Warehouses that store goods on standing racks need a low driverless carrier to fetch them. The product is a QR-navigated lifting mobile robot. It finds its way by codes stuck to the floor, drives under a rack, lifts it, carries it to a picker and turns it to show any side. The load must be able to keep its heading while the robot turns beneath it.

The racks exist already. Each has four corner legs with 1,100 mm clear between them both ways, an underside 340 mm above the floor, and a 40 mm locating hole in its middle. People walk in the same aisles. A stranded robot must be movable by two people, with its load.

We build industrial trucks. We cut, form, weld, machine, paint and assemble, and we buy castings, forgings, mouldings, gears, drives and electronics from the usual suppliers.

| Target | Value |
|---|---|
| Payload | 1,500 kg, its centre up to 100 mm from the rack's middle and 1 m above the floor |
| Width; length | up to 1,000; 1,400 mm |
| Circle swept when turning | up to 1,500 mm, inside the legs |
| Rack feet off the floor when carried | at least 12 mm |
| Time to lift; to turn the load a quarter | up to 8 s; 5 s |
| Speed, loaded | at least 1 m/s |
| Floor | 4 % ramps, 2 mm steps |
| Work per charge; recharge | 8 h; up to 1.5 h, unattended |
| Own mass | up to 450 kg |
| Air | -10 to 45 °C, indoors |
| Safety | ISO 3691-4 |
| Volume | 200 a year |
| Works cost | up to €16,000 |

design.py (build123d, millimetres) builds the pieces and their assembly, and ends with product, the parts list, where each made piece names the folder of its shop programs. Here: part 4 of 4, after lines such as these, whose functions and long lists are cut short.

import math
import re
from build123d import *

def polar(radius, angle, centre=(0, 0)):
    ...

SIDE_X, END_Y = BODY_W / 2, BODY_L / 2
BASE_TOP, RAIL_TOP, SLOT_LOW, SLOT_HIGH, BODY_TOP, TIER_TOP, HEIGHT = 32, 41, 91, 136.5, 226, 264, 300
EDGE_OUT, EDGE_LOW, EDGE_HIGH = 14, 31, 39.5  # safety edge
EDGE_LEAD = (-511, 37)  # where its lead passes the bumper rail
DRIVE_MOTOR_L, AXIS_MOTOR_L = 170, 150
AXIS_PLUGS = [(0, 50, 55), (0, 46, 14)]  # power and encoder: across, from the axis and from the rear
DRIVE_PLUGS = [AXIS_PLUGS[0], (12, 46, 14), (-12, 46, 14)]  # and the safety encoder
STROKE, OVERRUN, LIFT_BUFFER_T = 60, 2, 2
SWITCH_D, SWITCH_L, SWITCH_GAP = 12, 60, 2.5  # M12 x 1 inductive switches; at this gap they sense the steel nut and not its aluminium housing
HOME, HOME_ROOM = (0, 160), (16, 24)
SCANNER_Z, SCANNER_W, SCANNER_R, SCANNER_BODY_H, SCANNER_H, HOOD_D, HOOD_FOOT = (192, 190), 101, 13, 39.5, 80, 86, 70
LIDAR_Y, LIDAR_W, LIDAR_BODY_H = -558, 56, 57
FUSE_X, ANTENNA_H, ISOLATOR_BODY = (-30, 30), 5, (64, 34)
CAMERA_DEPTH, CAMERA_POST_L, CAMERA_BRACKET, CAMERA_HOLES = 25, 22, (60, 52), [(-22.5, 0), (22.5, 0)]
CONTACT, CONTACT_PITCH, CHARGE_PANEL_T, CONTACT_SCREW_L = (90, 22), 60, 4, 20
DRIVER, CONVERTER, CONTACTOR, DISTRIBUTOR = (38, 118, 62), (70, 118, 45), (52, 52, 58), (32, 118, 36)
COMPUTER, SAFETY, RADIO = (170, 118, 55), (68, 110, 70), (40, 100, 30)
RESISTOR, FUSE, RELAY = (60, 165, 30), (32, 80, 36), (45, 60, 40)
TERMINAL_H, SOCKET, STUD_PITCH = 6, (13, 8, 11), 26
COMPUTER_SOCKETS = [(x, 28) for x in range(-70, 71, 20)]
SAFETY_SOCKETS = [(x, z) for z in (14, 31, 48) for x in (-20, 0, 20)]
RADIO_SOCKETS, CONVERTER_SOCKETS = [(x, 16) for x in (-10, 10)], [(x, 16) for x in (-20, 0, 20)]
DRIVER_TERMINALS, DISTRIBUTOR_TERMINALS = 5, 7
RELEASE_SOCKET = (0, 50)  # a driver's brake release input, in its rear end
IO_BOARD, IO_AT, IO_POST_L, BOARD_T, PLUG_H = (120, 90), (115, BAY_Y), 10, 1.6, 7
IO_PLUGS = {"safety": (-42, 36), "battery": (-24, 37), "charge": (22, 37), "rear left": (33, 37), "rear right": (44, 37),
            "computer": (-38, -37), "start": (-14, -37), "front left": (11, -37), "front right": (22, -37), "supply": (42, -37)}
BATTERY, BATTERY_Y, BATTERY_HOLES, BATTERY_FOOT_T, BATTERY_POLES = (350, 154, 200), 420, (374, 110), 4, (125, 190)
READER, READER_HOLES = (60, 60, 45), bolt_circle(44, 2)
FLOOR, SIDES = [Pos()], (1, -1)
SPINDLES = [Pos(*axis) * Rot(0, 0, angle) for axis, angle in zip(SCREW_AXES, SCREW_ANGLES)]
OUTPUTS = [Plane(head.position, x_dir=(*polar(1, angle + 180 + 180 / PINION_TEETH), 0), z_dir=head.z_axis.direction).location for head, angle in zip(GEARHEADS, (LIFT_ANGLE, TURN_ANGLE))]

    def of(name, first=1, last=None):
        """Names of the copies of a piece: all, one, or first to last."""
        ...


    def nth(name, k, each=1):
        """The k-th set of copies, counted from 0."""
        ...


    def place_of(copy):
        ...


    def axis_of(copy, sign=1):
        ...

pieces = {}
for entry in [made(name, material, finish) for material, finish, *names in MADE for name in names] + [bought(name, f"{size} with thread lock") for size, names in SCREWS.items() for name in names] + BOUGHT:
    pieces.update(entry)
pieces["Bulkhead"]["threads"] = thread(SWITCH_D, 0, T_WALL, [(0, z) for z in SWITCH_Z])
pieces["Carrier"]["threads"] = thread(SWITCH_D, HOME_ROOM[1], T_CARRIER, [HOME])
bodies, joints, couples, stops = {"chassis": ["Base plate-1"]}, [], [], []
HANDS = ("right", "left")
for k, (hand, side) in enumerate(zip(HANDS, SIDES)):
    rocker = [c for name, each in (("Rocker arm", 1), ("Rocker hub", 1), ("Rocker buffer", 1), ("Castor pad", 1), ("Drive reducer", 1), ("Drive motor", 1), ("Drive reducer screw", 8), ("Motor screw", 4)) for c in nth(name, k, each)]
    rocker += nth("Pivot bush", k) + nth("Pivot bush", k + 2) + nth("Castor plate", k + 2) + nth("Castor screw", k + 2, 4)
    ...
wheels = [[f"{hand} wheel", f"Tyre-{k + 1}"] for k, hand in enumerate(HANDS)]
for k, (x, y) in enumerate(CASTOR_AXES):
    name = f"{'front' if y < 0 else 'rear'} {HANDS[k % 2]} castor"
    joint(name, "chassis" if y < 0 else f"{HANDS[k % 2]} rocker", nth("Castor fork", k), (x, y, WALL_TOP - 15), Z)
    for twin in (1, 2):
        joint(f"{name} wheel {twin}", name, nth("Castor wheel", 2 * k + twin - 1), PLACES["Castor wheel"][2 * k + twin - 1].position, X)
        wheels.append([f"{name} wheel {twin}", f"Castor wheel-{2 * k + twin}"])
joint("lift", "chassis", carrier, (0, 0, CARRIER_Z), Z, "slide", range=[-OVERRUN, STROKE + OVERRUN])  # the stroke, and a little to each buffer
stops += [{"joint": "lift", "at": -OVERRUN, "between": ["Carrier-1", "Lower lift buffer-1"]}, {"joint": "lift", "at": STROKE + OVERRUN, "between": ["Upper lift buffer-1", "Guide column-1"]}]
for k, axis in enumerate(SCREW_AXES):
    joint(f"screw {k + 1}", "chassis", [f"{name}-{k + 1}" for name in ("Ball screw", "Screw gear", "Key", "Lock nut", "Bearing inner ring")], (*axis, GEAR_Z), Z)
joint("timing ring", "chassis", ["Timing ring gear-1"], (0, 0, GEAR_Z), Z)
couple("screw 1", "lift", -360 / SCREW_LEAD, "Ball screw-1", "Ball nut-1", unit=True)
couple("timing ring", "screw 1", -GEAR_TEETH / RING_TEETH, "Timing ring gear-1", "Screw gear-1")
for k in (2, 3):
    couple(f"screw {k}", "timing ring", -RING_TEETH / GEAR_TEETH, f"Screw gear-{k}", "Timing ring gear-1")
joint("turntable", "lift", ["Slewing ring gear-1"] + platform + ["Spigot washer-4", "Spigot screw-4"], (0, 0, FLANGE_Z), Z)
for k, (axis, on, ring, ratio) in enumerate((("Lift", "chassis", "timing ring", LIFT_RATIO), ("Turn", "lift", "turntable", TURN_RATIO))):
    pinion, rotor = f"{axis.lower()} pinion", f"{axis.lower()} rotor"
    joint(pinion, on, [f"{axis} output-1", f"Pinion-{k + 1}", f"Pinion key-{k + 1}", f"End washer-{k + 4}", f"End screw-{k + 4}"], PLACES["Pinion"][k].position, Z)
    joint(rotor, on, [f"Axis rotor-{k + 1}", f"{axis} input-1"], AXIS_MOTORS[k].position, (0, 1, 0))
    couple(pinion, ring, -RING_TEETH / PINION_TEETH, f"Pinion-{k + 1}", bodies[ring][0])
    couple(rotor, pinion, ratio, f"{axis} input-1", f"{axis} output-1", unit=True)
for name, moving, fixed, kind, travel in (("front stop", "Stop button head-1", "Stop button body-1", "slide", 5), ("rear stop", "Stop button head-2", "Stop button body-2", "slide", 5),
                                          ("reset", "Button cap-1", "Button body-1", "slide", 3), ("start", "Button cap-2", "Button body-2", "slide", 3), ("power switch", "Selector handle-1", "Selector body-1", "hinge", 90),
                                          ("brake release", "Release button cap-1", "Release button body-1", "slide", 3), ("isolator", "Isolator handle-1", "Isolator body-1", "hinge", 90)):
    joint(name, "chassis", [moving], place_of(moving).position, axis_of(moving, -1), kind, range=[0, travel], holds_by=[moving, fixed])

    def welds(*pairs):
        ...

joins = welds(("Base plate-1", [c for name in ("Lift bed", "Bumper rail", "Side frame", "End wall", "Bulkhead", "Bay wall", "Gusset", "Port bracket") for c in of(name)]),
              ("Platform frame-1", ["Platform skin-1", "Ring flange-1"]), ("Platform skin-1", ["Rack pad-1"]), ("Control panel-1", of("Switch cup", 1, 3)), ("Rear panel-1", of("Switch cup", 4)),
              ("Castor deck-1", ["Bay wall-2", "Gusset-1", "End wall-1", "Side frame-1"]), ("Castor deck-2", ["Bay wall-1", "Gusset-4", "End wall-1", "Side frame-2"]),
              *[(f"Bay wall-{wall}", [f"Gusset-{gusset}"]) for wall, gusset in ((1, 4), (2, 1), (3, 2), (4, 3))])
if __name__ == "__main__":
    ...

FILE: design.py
    for k in range(2):
        n = k + 1
        joins += welds((f"End wall-{n}", of("Side frame") + nth("Bay wall", k, 2)), (f"Bulkhead-{n}", nth("Bay wall", k, 2)), (f"Side frame-{n}", nth("Gusset", k, 2)),
                       (f"Rocker arm-{n}", [f"Rocker hub-{n}", f"Castor pad-{n}"]), (f"Tier wall-{n}", [f"Deck-{n}"]),
                       (f"Slot floor-{n}", [f"Skirt-{n}"]), (f"Slot ceiling-{n}", [f"Nose band-{n}", f"Slot wall-{n}"]))
        joins += [[bush, f"Rocker hub-{n}", "press"] for bush in nth("Pivot bush", k) + nth("Pivot bush", k + 2)] + [[f"Rocker buffer-{n}", f"Rocker arm-{n}", "press"]]
        joins += [[f"Safety edge-{n}", f"Bumper rail-{n}", "glue"], [f"Edge filler-{n}", f"{HANDS[k].title()} panel-1", "glue"]]
        joins += [[nut, f"Nose band-{n}", "press"] for nut in nth("Small clinch nut", k, 6)] + [[nut, f"Scanner bracket-{n}", "press"] for nut in nth("Scanner clinch nut", k, 2)]
    for n in (1, 2, 3):
        joins += [[copy, f"Guide column-{n}", "press"] for copy in (f"Guide bush-{n}", f"Guide bush-{n + 3}", f"Wiper-{n}")]
        joins.append([f"Circlip-{n}", f"Bearing housing-{n}", "snap"])
        joins += [[f"Upper lift buffer-{n}", f"End washer-{n}", "glue"], [f"Lower lift buffer-{n}", f"Guide column-{n}", "glue"]]
    joins += [[nut, "Power tray-1", "press"] for nut in of("Tray clinch nut", 1, 16)] + [[nut, "Control tray-1", "press"] for nut in of("Tray clinch nut", 17) + of("Small clinch nut", 13)]
    joins += [[dowel, "Lift bed-1", "press"] for dowel in of("Bracket dowel")] + [["USB socket-1", "Port panel-1", "snap"]]

    # Order of assembly. The three screw gears are meshed so that the nuts stand level (0.32 a tooth).
    # Service: wheels and drive motors behind the side panels, lights and lidars behind the skirts, boards and battery plugs under the lids with the platform raised and turned.
    # A lid lifts 12 and slides out. With the rear lid, deck, panel and nose off, the battery lifts 104 and slides out to the rear under the raised platform.
    # A robot whose battery is flat or has cut out is charged, or fed to lift and turn, through the service socket.
    # To push it, turn the power switch on, press a stop button and hold the brake release.
    # For the lift and turn drives, the platform comes off on four eyebolts.
    def step(copies, way=None, travel=250):
        return [{"put": copies, **({"from": [round(v, 6) for v in way], "travel": travel} if way else {})}]

    def along(copies, travel=40, sign=1):
        """Each copy comes in along its own axis."""
        ways = {}
        for copy in copies:
            ways.setdefault(axis_of(copy, sign), []).append(copy)
        return [s for way, together in ways.items() for s in step(together, way, travel)]

    def aside(name, steps, way, travel=250):
        return [{"group": name, "steps": steps}] + step([f"@{name}"], way, travel)

    def motor_steps(motor, rotor, k):
        return step([motor, rotor], axis_of(motor, -1), 45) + along(nth("Motor screw", k, 4), 25)

    def pinion_steps(k):
        key = f"Pinion key-{k + 1}"
        return step([key], OUTPUTS[k].x_axis.direction, 10) + along(nth("Pinion", k)) + along(nth("End washer", k + 3)) + along(nth("End screw", k + 3))

    ABOVE, BELOW = (0, 0, 1), (0, 0, -1)
    order = step(["Base plate-1"])
    for name in ("Lift bed", "Bulkhead", "Bay wall", "Gusset", "End wall", "Castor deck"):
        order += step(of(name), ABOVE)
    order += step(["Side frame-1"], (1, 0, 0), 60) + step(["Side frame-2"], (-1, 0, 0), 60) + step(of("Bumper rail"), BELOW, 30) + step(of("Port bracket"), ABOVE)
    order += along(of("Wall grommet") + of("Deck grommet"), 20)
    order += step(["Timing ring inner race-1", "Timing ring gear-1"], ABOVE) + along(of("Timing ring screw"))
    for k in range(3):
        n = k + 1
        order += aside(f"screw bearing {n}", step([f"Bearing housing-{n}"]) + step([f"Bearing outer ring-{n}", f"Bearing inner ring-{n}"], ABOVE, 40) + step([f"Circlip-{n}"], ABOVE, 20), ABOVE)
        order += along(nth("Housing screw", k, 4))
        order += aside(f"lift screw {n}", step([f"Ball screw-{n}", f"Ball nut-{n}"]) + step([f"Nut housing-{n}"], ABOVE, 160) + along(nth("Nut screw", k, 6))
                       + step([f"Key-{n}"], SPINDLES[k].x_axis.direction, 10) + step([f"Screw gear-{n}"], BELOW, 60), ABOVE)
        order += aside(f"guide {n}", step([f"Guide column-{n}"]) + step([f"Guide bush-{n}"], ABOVE, 110) + step([f"Guide bush-{n + 3}"], ABOVE, 50) + step([f"Wiper-{n}"], ABOVE, 20) + step([f"Lower lift buffer-{n}"], ABOVE, 20), ABOVE)
        order += along(nth("Column screw", k, 4))
    order += step(of("Lift spacer"), ABOVE)
    order += aside("lift drive", step(["Lift reducer-1", "Lift output-1", "Lift input-1"]) + step(["Lift plate-1"], BELOW, 70) + along(of("Lift reducer screw")) + pinion_steps(0) + motor_steps("Axis motor-1", "Axis rotor-1", 2), ABOVE)
    order += along(of("Lift plate screw"), 70) + along(of("Lock nut")) + step(of("Girder"), ABOVE) + along(of("Girder screw"))
    order += step(of("Bracket dowel"), ABOVE, 20) + step(of("Rocker bracket"), ABOVE) + along(of("Bracket screw"))
    for k, (hand, side) in enumerate(zip(HANDS, SIDES)):
        n, out, inward = k + 1, (side, 0, 0), (-side, 0, 0)
        rocker = step([f"Rocker arm-{n}"]) + step([f"Rocker hub-{n}"], inward, 50) + step([f"Castor pad-{n}"], BELOW, 100) + along(nth("Pivot bush", k) + nth("Pivot bush", k + 2) + nth("Rocker buffer", k), 20)
        rocker += step([f"Drive reducer-{n}", f"Drive output-{n}", f"Drive input-{n}"], inward, 80) + along(nth("Drive reducer screw", k, 8)) + motor_steps(f"Drive motor-{n}", f"Drive rotor-{n}", k)
        order += aside(f"{hand} rocker", rocker, ABOVE) + along([f"Pivot pin-{n}", f"Pivot pin-{n + 2}"], 110) + along(nth("Pivot screw", k, 2) + nth("Pivot screw", k + 2, 2))
        order += step([f"Wheel hub-{n}", f"Tyre-{n}"], out, 100) + along(nth("Wheel screw", k, 8))
    for k in range(4):
        order += step(nth("Castor plate", k) + nth("Castor fork", k) + nth("Castor wheel", k, 2), BELOW, 130)
    order += along(of("Castor screw"))
    order += step(["Reader bezel-1"], BELOW, 30) + along(of("Bezel screw"))
    order += aside("reader", step(["Reader bracket-1"]) + step(["Code reader-1"], BELOW, 110) + along(of("Reader screw")), ABOVE) + along(of("Tray screw", 1, 4))
    order += step(["Braking resistor-1", "Main fuse-1", "Charge contactor-1"] + of("Lidar"), ABOVE) + along(of("Unit screw", 1, 6) + of("Lidar screw"))
    order += step(of("Power tray post") + of("Control tray post"), ABOVE, 20)
    power = step(["Power tray-1"]) + along(of("Tray clinch nut", 1, 16), 10) + step(of("Servo driver") + of("Main contactor") + ["Converter-1", "Distributor-1"], ABOVE, 30) + along(of("Unit screw", 7, 22))
    control = step(["Control tray-1"]) + along(of("Tray clinch nut", 17) + of("Small clinch nut", 13), 10)
    control += step(["Navigation computer-1", "Safety controller-1", "Radio-1"] + of("Board post"), ABOVE, 30) + along(of("Unit screw", 23)) + step(["IO board-1"], ABOVE, 30) + along(of("Board screw"))
    order += aside("power tray", power, ABOVE) + along(of("Tray screw", 5, 8)) + step(of("Proximity switch", 1, 2), (0, -1, 0), 30) + along(of("Switch nut", 1, 2), 50)
    order += step(of("Cable rail"), ABOVE) + along(of("Rail screw")) + along(of("Cable clip")) + along(of("Clip screw")) + step(["Battery-1"], ABOVE) + along(of("Battery screw"))
    for k in range(2):
        n, out = k + 1, (0, 2 * k - 1, 0)
        nose = step([f"Nose band-{n}"]) + along(nth("Small clinch nut", k, 6), 10) + step([f"Slot ceiling-{n}"], BELOW, 20) + along([f"Slot wall-{n}"], 20, -1)
        order += aside(f"nose {n}", nose, ABOVE) + along(nth("Nose screw", k, 2), 15)
        skirt = step([f"Skirt-{n}"]) + step([f"Slot floor-{n}"], ABOVE, 20)
        for lens in (2 * k, 2 * k + 1):
            skirt += aside(f"light {lens + 1}", step(nth("Corner lens", lens)) + along(nth("Light board", lens), 20, -1) + along(nth("Light board screw", lens, 2), 15), BELOW, 50)
        order += [{"group": f"skirt {n}", "steps": skirt + along(nth("Lens screw", k, 2))}, {"put": [f"@skirt {n}"], "path": [[0, 0, 41], [130 * v for v in out]]}] + along(nth("Nose screw", k + 2, 2), 15)
        order += aside(f"scanner {n}", step([f"Scanner bracket-{n}"]) + along(nth("Scanner clinch nut", k, 2), 10) + step([f"Safety scanner-{n}", f"Safety scanner hood-{n}"], ABOVE, 30) + along(nth("Scanner screw", k, 3), 15), ABOVE)
        order += along(nth("Scanner bracket screw", k, 2), 90)
    order += aside("control tray", control, ABOVE) + along(of("Tray screw", 9))
    FRONT, REAR = (0, -1, 0), (0, 1, 0)

    def stop_steps(n, out, inward):
        return step([f"Stop button body-{n}", f"Stop button head-{n}"], out, 60) + step([f"Device nut-{3 * n - 2}"], inward, 20) + step([f"Stop button contacts-{n}"], inward, 20)

    panel = step(["Control panel-1"]) + step(of("Switch cup", 1, 3), REAR, 20) + stop_steps(1, FRONT, REAR)
    panel += step(["Selector body-1", "Selector handle-1"], FRONT, 60) + step(["Pendant socket-1"], FRONT, 60)
    for k, lamp in enumerate(("Reset button lamp-1", "Start button lamp-1")):
        panel += step(nth("Button body", k) + nth("Button cap", k) + [lamp], FRONT, 40)
    panel += along(of("Device nut", 2, 3) + of("Button nut", 1, 2)) + step(["Selector contacts-1"], REAR, 20)
    panel += aside("camera", step(["Camera bracket-1"]) + step(["Depth camera-1", "Depth camera window-1"], FRONT) + along(of("Camera screw")) + step(of("Camera post"), FRONT, 30) + along(of("Camera post screw")), REAR, 30) + along(of("Camera bracket screw"))
    order += aside("control panel", panel, FRONT, 90)
    panel = step(["Rear panel-1"]) + step(of("Switch cup", 4), FRONT, 20) + stop_steps(2, REAR, FRONT) + step(["Isolator body-1", "Isolator handle-1"], REAR, 60)
    panel += step(["Release button body-1", "Release button cap-1"], REAR, 40) + step(["Service socket-1", "Antenna-1", "Control fuse-1", "Service fuse-1"], REAR, 60)
    panel += along(of("Device nut", 5) + of("Button nut", 3), 55) + step(["Isolator contacts-1"], FRONT, 20)
    order += aside("rear panel", panel, REAR, 110) + along(of("Panel screw"))
    order += aside("ports", step(["Port panel-1"]) + step(of("Network socket") + ["Video socket-1", "USB socket-1"], REAR, 20) + along(of("Socket screw")), FRONT, 50)
    contacts = step(["Charge panel-1"]) + [s for name in ("Charge contact", "Contact screw") for s in along(of(name))] + step(of("Contact sleeve"), FRONT, 20) + along(of("Contact washer")) + along(of("Contact nut"))
    order += aside("charge contacts", contacts, REAR, 50) + along(of("Port screw") + of("Port panel screw") + of("Charge panel screw"))
    deck = step(["Carrier-1"]) + step(["Turn reducer-1", "Turn output-1", "Turn input-1"], BELOW, 60) + along(of("Turn reducer screw")) + pinion_steps(1)
    deck += step(["Slewing ring inner race-1", "Slewing ring gear-1"], ABOVE, 60) + along(of("Inner race screw")) + motor_steps("Axis motor-2", "Axis rotor-2", 3)
    deck += step(of("Guide post"), BELOW, 40) + along(of("Spigot washer", 1, 3)) + along(of("Spigot screw", 1, 3)) + step(["Proximity switch-3"], BELOW, 70) + along(["Switch nut-3"], 50)
    order += aside("carrier", deck, ABOVE) + step(of("Screw cap"), ABOVE, 60) + along(of("Cap screw"), 90)
    for n in (1, 2, 3):
        order += aside(f"post end {n}", step([f"End washer-{n}"]) + step([f"Upper lift buffer-{n}"], ABOVE, 20), BELOW, 30) + along([f"End screw-{n}"])
    order += aside("left flank", step(["Left panel-1"]) + step(["Loudspeaker-1"], (1, 0, 0), 20) + step(["Speaker grille-1"], (-1, 0, 0), 20) + along(of("Speaker screw")), (-1, 0, 0), 50)
    order += step(["Right panel-1"], (1, 0, 0), 30) + along(of("Cover screw", 1, 16))
    for k in range(2):
        n = k + 1
        order += aside(f"top cover {n}", step([f"Deck-{n}"]) + step([f"Tier wall-{n}"], ABOVE, 20) + along(nth("Lid post", k, 6)) + along(nth("Lid post screw", k, 6)), ABOVE, 70)
    order += along(of("Cover screw", 17)) + step(["Front lid-1", "Rear lid-1"], ABOVE, 30) + along(of("Lid screw")) + step(["Edge filler-1"], (1, 0, 0), 20) + step(["Edge filler-2"], (-1, 0, 0), 20)
    order += step(["Safety edge-1"], FRONT, 630) + step(["Safety edge-2"], REAR, 630) + step(["Antistatic strap-1"], BELOW, 20) + along(of("Strap screw"))
    top = step(["Platform frame-1"]) + step(["Platform skin-1"], ABOVE, 20) + step(["Rack pad-1"], ABOVE, 20) + step(["Ring flange-1"], BELOW, 20) + step(["Locating pin-1"], ABOVE, 30) + along(["Spigot washer-4", "Home target-1"]) + along(["Spigot screw-4"])
    order += aside("platform", top, ABOVE, 40) + along(of("Platform screw"))

    # Wiring
    def on(copy, *point):
        return tuple(round(v, 1) for v in (place_of(copy) * Pos(*point)).position)

    def terminal(copy, size, count, k, x=0):
        return on(copy, x, size[1] * ((k + 0.5) / count - 0.5), size[2] + TERMINAL_H)

    def socket(copy, size, place, end):
        return on(copy, place[0], end * (size[1] - SOCKET[1]) / 2, place[1])

    def driver(n, k, x=0):  # terminals: supply, logic supply, bus, encoder, motor
        return terminal(f"Servo driver-{n}", DRIVER, DRIVER_TERMINALS, k, x)

    def release_input(n, x=0):
        return socket(f"Servo driver-{n}", DRIVER, (RELEASE_SOCKET[0] + x, RELEASE_SOCKET[1]), 1)

    def way_out(k):
        return terminal("Distributor-1", DISTRIBUTOR, DISTRIBUTOR_TERMINALS, k)

    def stud(n, side):
        return on(f"Main contactor-{n}", 0, side * STUD_PITCH / 2, CONTACTOR[2] + TERMINAL_H)

    def coil(n):
        return on(f"Main contactor-{n}", (3 - 2 * n) * CONTACTOR[0] / 2, 0, 30)

    def pole(side, x=0, out=12):
        return on("Battery-1", side * (BATTERY_POLES[0] + x), -BATTERY[1] / 2 - out, BATTERY_POLES[1] - BASE_TOP)

    def motor(copy, k):
        plugs, length = (DRIVE_PLUGS, DRIVE_MOTOR_L) if "Drive" in copy else (AXIS_PLUGS, AXIS_MOTOR_L)
        return on(copy, *plugs[k][:2], plugs[k][2] - length)

    def converter(end, k):
        return socket("Converter-1", CONVERTER, CONVERTER_SOCKETS[k], end)

    def radio(end, k):
        return socket("Radio-1", RADIO, RADIO_SOCKETS[k], end)

    def scanner(n):
        return on(f"Safety scanner-{n}", *polar(SCANNER_W / 2 + 12, 135), 18)

    def edge(n):
        return on(f"Safety edge-{n}", SIDE_X, EDGE_LEAD[0], EDGE_LEAD[1] - EDGE_LOW)

    def back(copy, depth, x=0):
        return on(copy, x, 0, -depth)

    def computer(end, k):
        return socket("Navigation computer-1", COMPUTER, COMPUTER_SOCKETS[k], end)

    def safety(end, k):
        return socket("Safety controller-1", SAFETY, SAFETY_SOCKETS[k], end)

    def plug(name):
        return on("IO board-1", *IO_PLUGS[name], BOARD_T + PLUG_H)

    def cable(d, finish, start, route, end, moves=None, lead=0):
        """Each word of the route goes to the next corner along one axis, or along two; a bare letter goes level with the end.
        Corners are rounded to three diameters. A cable that moves hangs free from the last corner to its plug, or to a straight lead into it."""
        corners_at, hang = [Vector(start)], None
        for word in route.split():
            if word in ("up", "down"):
                hang = [0, 0, 1 if word == "up" else -1]
                continue
            place = dict(zip("XYZ", corners_at[-1]))
            place.update({axis: float(value) if value else end["XYZ".index(axis)] for axis, value in re.findall(r"([XYZ])(-?\d*)", word)})
            corners_at.append(Vector(*place.values()))
        ways = [(b - a).normalized() for a, b in zip(corners_at, corners_at[1:])]
        marks = [(corners_at[0], ways[0])]
        for corner, into, out in zip(corners_at[1:], ways, ways[1:]):
            setback = 3 * d * math.tan(math.radians(into.get_angle(out)) / 2)
            marks += [(corner - into * setback, into), (corner + out * setback, out)]
        marks.append((corners_at[-1], ways[-1]))
        through = [["chassis", [round(v, 1) for v in at], [round(v, 3) for v in way]] for k, (at, way) in enumerate(marks) if not k or (at - marks[k - 1][0]).length > 1]
        if moves:
            through += [[moves, [*end[:2], round(end[2] - before * hang[2], 1)], hang] for before in sorted({lead, 0}, reverse=True)]
        return {"d": d, "finish": finish, "through": through}

    def light(n):
        return on(f"Light board-{n}", 0, 0, -PLUG_H)

    def relay(k, x=0):
        return terminal("Charge contactor-1", RELAY, 3, k, x)

    def isolator(k, side):  # the side of its input or output stud
        return on("Isolator contacts-1", 9 * side, STUD_PITCH * (0.5 - k), -13 - ISOLATOR_BODY[1] - TERMINAL_H)

    RED, DARK, ORANGE, GREEN, GREY, YELLOW, BLUE = (f"{colour} plastic" for colour in ("red", "black", "orange", "green", "grey", "yellow", "blue"))
    # Rails
    #   51.2 V traction, 100 A peak: battery, main fuse, isolator, input stud of the charge contactor, two contactors in series, distributor, four servo drivers. 25 mm2; flat twin 6 mm2 to each driver.
    #   51.2 V charge, 50 A: rear contacts, charge contactor, isolator, main fuse, battery. 16 mm2; the plus contact is dead until the computer confirms docking. While its cells are cold, the battery sends the current to its heating films.
    #   51.2 V service, 30 A: service socket, service fuse, the isolator's output. 6 mm2; no relay lies in it, so it charges a flat battery, or feeds the robot with the isolator off.
    #   51.2 V control, 10 A: the isolator's output, control fuse, converter. 2.5 mm2.
    #   24 V control, 10 A: converter, switched by the power switch. It feeds the drivers' logic and brake outputs, the brake release, and the IO board, which fuses it and passes it to computer and safety controller;
    #     these feed their own sensors. 5 V, 0.1 A: the IO board's regulator.
    # Drivers 1 to 4 run the left wheel, turntable, lift and right wheel. Each has an orange cable to its motor and brake (3 x 4 mm2 and a pair) and a green one to its encoder;
    #   CAN and two-channel torque-off are chained from the safety controller, and driver 4 switches the braking resistor: 60 V over 1.2 ohm is 3 kW.
    # Brake release: held down, the button puts 24 V on the release inputs of drivers 4 and 1, which open the two wheel brakes. 1.5 mm2, returning by the logic supply's minus.
    #   The logic and bus chains have no release core, and the inputs of drivers 2 and 3 stay empty: the ball screws don't lock themselves, so the lift's brake stays set, as does the turntable's.
    # Safety controller: both stop buttons, safety edges and scanners, reset button, pendant, both wheels' safety encoders, and the lift's and turntable's switches.
    #   It picks the scanners' fields by speed and direction, holds the robot to a creep while the platform is turned, and takes the lift's torque off if it runs past a switch.
    #   A field trip brakes, takes torque off and sets the brakes; a stop button, an edge or a fault also drops both contactors. The drivers' logic stays on.
    # Looms are tied to the slots of the rails and to the girders, and P-clips hold the loops to the rockers; ties, plugs and ring lugs aren't drawn
    # Computer: lidars, depth camera, code reader, radio, service ports and loudspeaker. IO board: start button, lights, charge contactor and battery data.
    cables = [
        # Traction and charge
        cable(10, RED, pole(-1), "Y Z", terminal("Main fuse-1", FUSE, 2, 1)),
        cable(10, RED, terminal("Main fuse-1", FUSE, 2, 0), "Z150 X-206Y334 Y400 Y460Z194 Y X", isolator(0, 1)),
        cable(10, RED, isolator(1, 1), "X-187 Y345 XY275 Y Z", relay(0, -7)),
        cable(10, RED, relay(0, 7), "Z143 X-183Y283 X Y Z", stud(1, 1)),
        cable(10, RED, stud(1, -1), "Z143 XY Z", stud(2, 1)),
        cable(10, RED, stud(2, -1), "Z143 XY Z", way_out(1)),
        cable(10, DARK, pole(1), "Y301 X71Z143 Y-280 XY-330 Y Z", way_out(6)),
        cable(7, DARK, way_out(4), "Z156 XY Z", driver(1, 0)),
        cable(7, DARK, way_out(0), "Z142 XY Z", driver(2, 0)),
        cable(7, DARK, way_out(2), "Z139 XY Z", driver(3, 0)),
        cable(7, DARK, way_out(3), "Z150 XY Z", driver(4, 0, -5)),
        cable(7, RED, on("Contact screw-4", 0, 0, -CONTACT_SCREW_L), "Y544 X-224 Y492 Z180 X-180 Y X Z", relay(2)),
        cable(7, DARK, on("Contact screw-1", 0, 0, -CONTACT_SCREW_L), "Y544 X216 Y492 Z Y X", pole(1, 15, 6)),
        cable(5, RED, isolator(1, -1), "X-100 Z212 X Z Y", back("Service fuse-1", 50, 7)),
        cable(5, RED, back("Service fuse-1", 50), "Y508 X Y", back("Service socket-1", 24, -5)),
        cable(5, DARK, back("Service socket-1", 24, 5), "Y Z224 X92 Z X", pole(1, -15, 6)),
        # Motors, brakes and encoders
        cable(10, ORANGE, driver(1, 4, -5), "Z155 X-185Y-316 X Z185 down", motor("Drive motor-2", 0), "left rocker"),
        cable(5, GREEN, driver(1, 3, 6), "Z152 Y-307 X Z171 down", motor("Drive motor-2", 1), "left rocker"),
        cable(5, YELLOW, safety(1, 3), "Y-307 Z158 X Z175 down", motor("Drive motor-2", 2), "left rocker"),
        cable(10, ORANGE, driver(4, 4, 5), "Z155 X185Y-316 X Z185 down", motor("Drive motor-1", 0), "right rocker"),
        cable(5, GREEN, driver(4, 3, -6), "Z158 Y-307 X Z175 down", motor("Drive motor-1", 1), "right rocker"),
        cable(5, YELLOW, safety(1, 1), "Y-354 X14 Z120 X152 Z152 Y-307 X Z171 down", motor("Drive motor-1", 2), "right rocker"),
        cable(10, ORANGE, driver(2, 4, 5), "Z152 Y-332 X-84Y-290Z142 Y-190 XY-125 Y-72 Z110 up", motor("Axis motor-2", 0), "lift"),
        cable(5, GREEN, driver(2, 3, -6), "Z150 Y-328 X-93Y-284Z142 Y-200 X-143Y-132 Y-45 Z120 up", motor("Axis motor-2", 1), "lift"),
        cable(10, ORANGE, driver(3, 4, -5), "Z152 Y-332 X84Y-290Z142 Y-50 XY20Z90 Y Z", motor("Axis motor-1", 0)),
        cable(5, GREEN, driver(3, 3, 6), "Z150 Y-328 X93Y-284Z142 Y-55 XY10Z109 Y Z", motor("Axis motor-1", 1)),
        cable(5, GREY, safety(1, 0), "Y-340 X-132 Z138 Y X Z", driver(1, 2, -6)),
        cable(5, GREY, driver(1, 2, 5), "Z133 X Z", driver(2, 2, -5)),
        cable(5, GREY, driver(2, 2, 6), "Z152 Y-388 X Y Z", driver(3, 2, -6)),
        cable(5, GREY, driver(3, 2, 5), "Z133 X Z", driver(4, 2, -5)),
        cable(7, DARK, driver(4, 0, 6), "Z158 X100 Y-172 Z92 X Z Y", on("Braking resistor-1", -RESISTOR[0] / 2, -40, 15)),
        # Control supply
        cable(4, RED, back("Service fuse-1", 50, -7), "Y539 X Y", back("Control fuse-1", 50, 7)),
        cable(4, RED, back("Control fuse-1", 50), "Y504 X180 Y-344 X30 Z X Y", converter(1, 0)),
        cable(4, DARK, way_out(5), "Z102 X Y-352 Z Y", converter(1, 1)),
        cable(4, GREY, back("Selector contacts-1", 47, 5), "Y-500 Z152 Y-464 X Y-488 Z Y", converter(-1, 0)),
        cable(5, BLUE, converter(-1, 1), "Y-496 X Z168 Y-528 Z204 Y Z", plug("supply")),
        cable(4, BLUE, converter(-1, 2), "Y-488 X Z154 Y Z", driver(4, 1, 6)),
        cable(4, BLUE, driver(4, 1, -5), "Z128 X Z", driver(3, 1, 5)),
        cable(4, BLUE, driver(3, 1, -6), "Z148 Y-468 X Y Z", driver(2, 1, 6)),
        cable(4, BLUE, driver(2, 1, -5), "Z128 X Z", driver(1, 1, 5)),
        cable(5, BLUE, plug("computer"), "Z248 X Y-348 Z Y", computer(1, 7)),
        cable(5, BLUE, plug("safety"), "Z Y-352 X Y", safety(1, 8)),
        cable(4, GREY, plug("battery"), "Z200 Y-336 X Z Y", on("Battery-1", 60, -BATTERY[1] / 2, 125)),
        cable(4, BLUE, plug("charge"), "Z204 Y-356 X-180 Z180 Y X Z", relay(1)),
        cable(4, GREY, plug("start"), "Z206 Y-516 Z X Y", back("Button body-2", 30)),
        cable(4, BLUE, light(1), "X356Y-526 X236 Y-480 Z150 Y-436 X288 Z202 X158 XY Z", plug("front right")),
        cable(4, BLUE, light(2), "X-356Y-526 X-84 Y-484 Z178 X Z202 Y Z", plug("front left")),
        cable(4, BLUE, light(3), "X-356Y526 X-236 Y492 Z Y468 X-180 Y-344 X Z212 Y Z", plug("rear left")),
        cable(4, BLUE, light(4), "X356Y526 X224 Y484 Z142 X192 Y328 X64 Y-340 Z206 X Y Z", plug("rear right")),
        # Wheel brake release
        cable(4, BLUE, converter(1, 2), "Y-353 Z97 Y-372Z116 Z X184 Y508 X Y", back("Release button body-1", 30, 5)),
        cable(4, GREY, back("Release button body-1", 30, -5), "Y513 X187Z178 Y-270 Z143 Y-296 XY-322 Y-348 Z Y", release_input(4, 3)),
        cable(4, GREY, release_input(4, -3), "Y-349 X0 X-30Y-353 X Y", release_input(1)),
        # Stop circuit
        cable(5, YELLOW, back("Stop button contacts-1", 47, 5), "Y-504 Z X Y", safety(-1, 6)),
        cable(5, YELLOW, back("Stop button contacts-2", 47, 5), "Y500 X188 Z148 Y324 X60 Y-348 X10 Z X Y", safety(1, 5)),
        cable(5, YELLOW, scanner(1), "X288Y-458 X220 Z248 Y-492 X Z Y", safety(-1, 8)),
        cable(5, YELLOW, scanner(2), "X-288Y458 X-184 Y336 X-50 Z152 Y-332 X-82 Z X Y", safety(1, 7)),
        cable(2.5, YELLOW, edge(1), "X Z56 Y-488 Z162 Y-504 Z Y", safety(-1, 2)),
        cable(2.5, YELLOW, edge(2), "X-216 Z72 Y456 Z156 Y280 X Y-340 Z Y", safety(1, 4)),
        cable(4, YELLOW, back("Button body-1", 30), "Y-512 Z158 X-92 Z Y-488 X Y", safety(-1, 3)),
        cable(5, YELLOW, back("Pendant socket-1", 18), "Y-512 Z148 X Z Y", safety(-1, 5)),
        cable(4, YELLOW, back("Proximity switch-1", SWITCH_L), "Y-492 X-74 Z X Y", safety(-1, 1)),
        cable(4, YELLOW, back("Proximity switch-2", SWITCH_L), "Y-492 X Z Y", safety(-1, 4)),
        cable(4, YELLOW, safety(-1, 7), "Y-496 Z172 X52 Y-324 Z144 Y72 Z168 X15 Z150 up", back("Proximity switch-3", SWITCH_L), "lift", HOME_ROOM[1]),
        cable(3, YELLOW, safety(1, 2), "Y-360 X-8 Y-380 Z158 X Y-348 Z Y", coil(1)),
        cable(3, YELLOW, safety(-1, 0), "Y-492 X-88 Z X Y", coil(2)),
        # Computer
        cable(5, GREY, computer(1, 6), "Y-340 Z248 X Z Y", safety(1, 6)),
        cable(5, GREY, on("Lidar-1", 0, LIDAR_W / 2, 42), "Y-496 X Z Y", computer(-1, 6)),
        cable(5, GREY, on("Lidar-2", 0, LIDAR_W / 2, 34), "Y514 X-216 Y452 Z152 Y280 X-72 Y-300 X Z Y", computer(1, 2)),
        cable(4, DARK, back("Depth camera-1", CAMERA_DEPTH, -36), "Y-536 Z220 XY-512 Z Y", computer(-1, 7)),
        cable(5, GREY, on("Code reader-1", READER[0] / 2, 0, -12), "X46 Y-64 X-50 Y-328 X Z Y", computer(1, 4)),
        cable(5, GREY, radio(1, 0), "Y-348 Z248 X Z Y", computer(1, 5)),
        cable(3, DARK, back("Antenna-1", 14), "Y564 Z162 X188 Z Y-350 X Y", radio(1, 1)),
        cable(3, DARK, back("Loudspeaker-1", 32), "X-380 Z150 Y-340 X Z Y", computer(1, 0)),
        cable(5, GREY, back("Network socket-1", 28.5), "Y-520 X-228 Y-488 Z X-272 Y-520 X Y", computer(-1, 0)),
        cable(5, GREY, back("Network socket-2", 28.5), "Y-496 Z128 X-84 Z228 X Z Y", computer(-1, 1)),
        cable(5, DARK, back("Video socket-1", 28.5), "Y-496 Z108 X-108 Z X Y", computer(-1, 2)),
        cable(4, DARK, back("USB socket-1", 26), "Y-512 X Y-488 Z Y", computer(-1, 5)),
    ]

    product = {
        "name": "QR-navigated lifting mobile robot, 1500 kg",
        "yearly": 200,
        "pieces": pieces, "bodies": bodies, "joins": joins, "joints": joints, "couples": couples, "stops": stops, "cables": cables, "order": order,
        "rolls": {"along": [0, -1, 0], "wheels": wheels},
        # A wheel gets 3.2 N m x 25 x 0.88. Motor and gearing would give the lift 44 kN and the turntable 780 N m; their drivers limit the current to the peaks below.
        "drives": [
            *[{"joint": f"{hand} wheel", "by": [f"Drive motor-{k + 1}", f"Drive rotor-{k + 1}"], "rated": 70, "peak": 150, "speed": 690, "brake": True} for k, hand in enumerate(HANDS)],
            {"joint": "lift", "by": ["Axis motor-1", "Axis rotor-1"], "rated": 20000, "peak": 30000, "speed": 12, "brake": True},
            {"joint": "turntable", "by": ["Axis motor-2", "Axis rotor-2"], "rated": 300, "peak": 600, "speed": 30, "brake": True},
        ],
        "tools": [{"on": "Platform skin-1", "at": [0, 0, HEIGHT], "payload_kg": 1500}],
        "carries": [{"on": ["Rack pad-1"], "newtons": 14715}],
        "show": [
            {"move": {"roll": 400}, "seconds": 1.5},
            {"move": {"lift": STROKE}, "seconds": 1.5},
            {"move": {"turntable": 180}, "seconds": 2},
            {"move": {"roll": 0}, "seconds": 1.5},
            {"move": {"lift": 0}, "seconds": 1},
        ],
        "spec": {"size": [888, 1228, 330], "grams": 405000, "volts": 51.2, "watts": 300, "run_hours": 8, "celsius": [-10, 45]},
    }
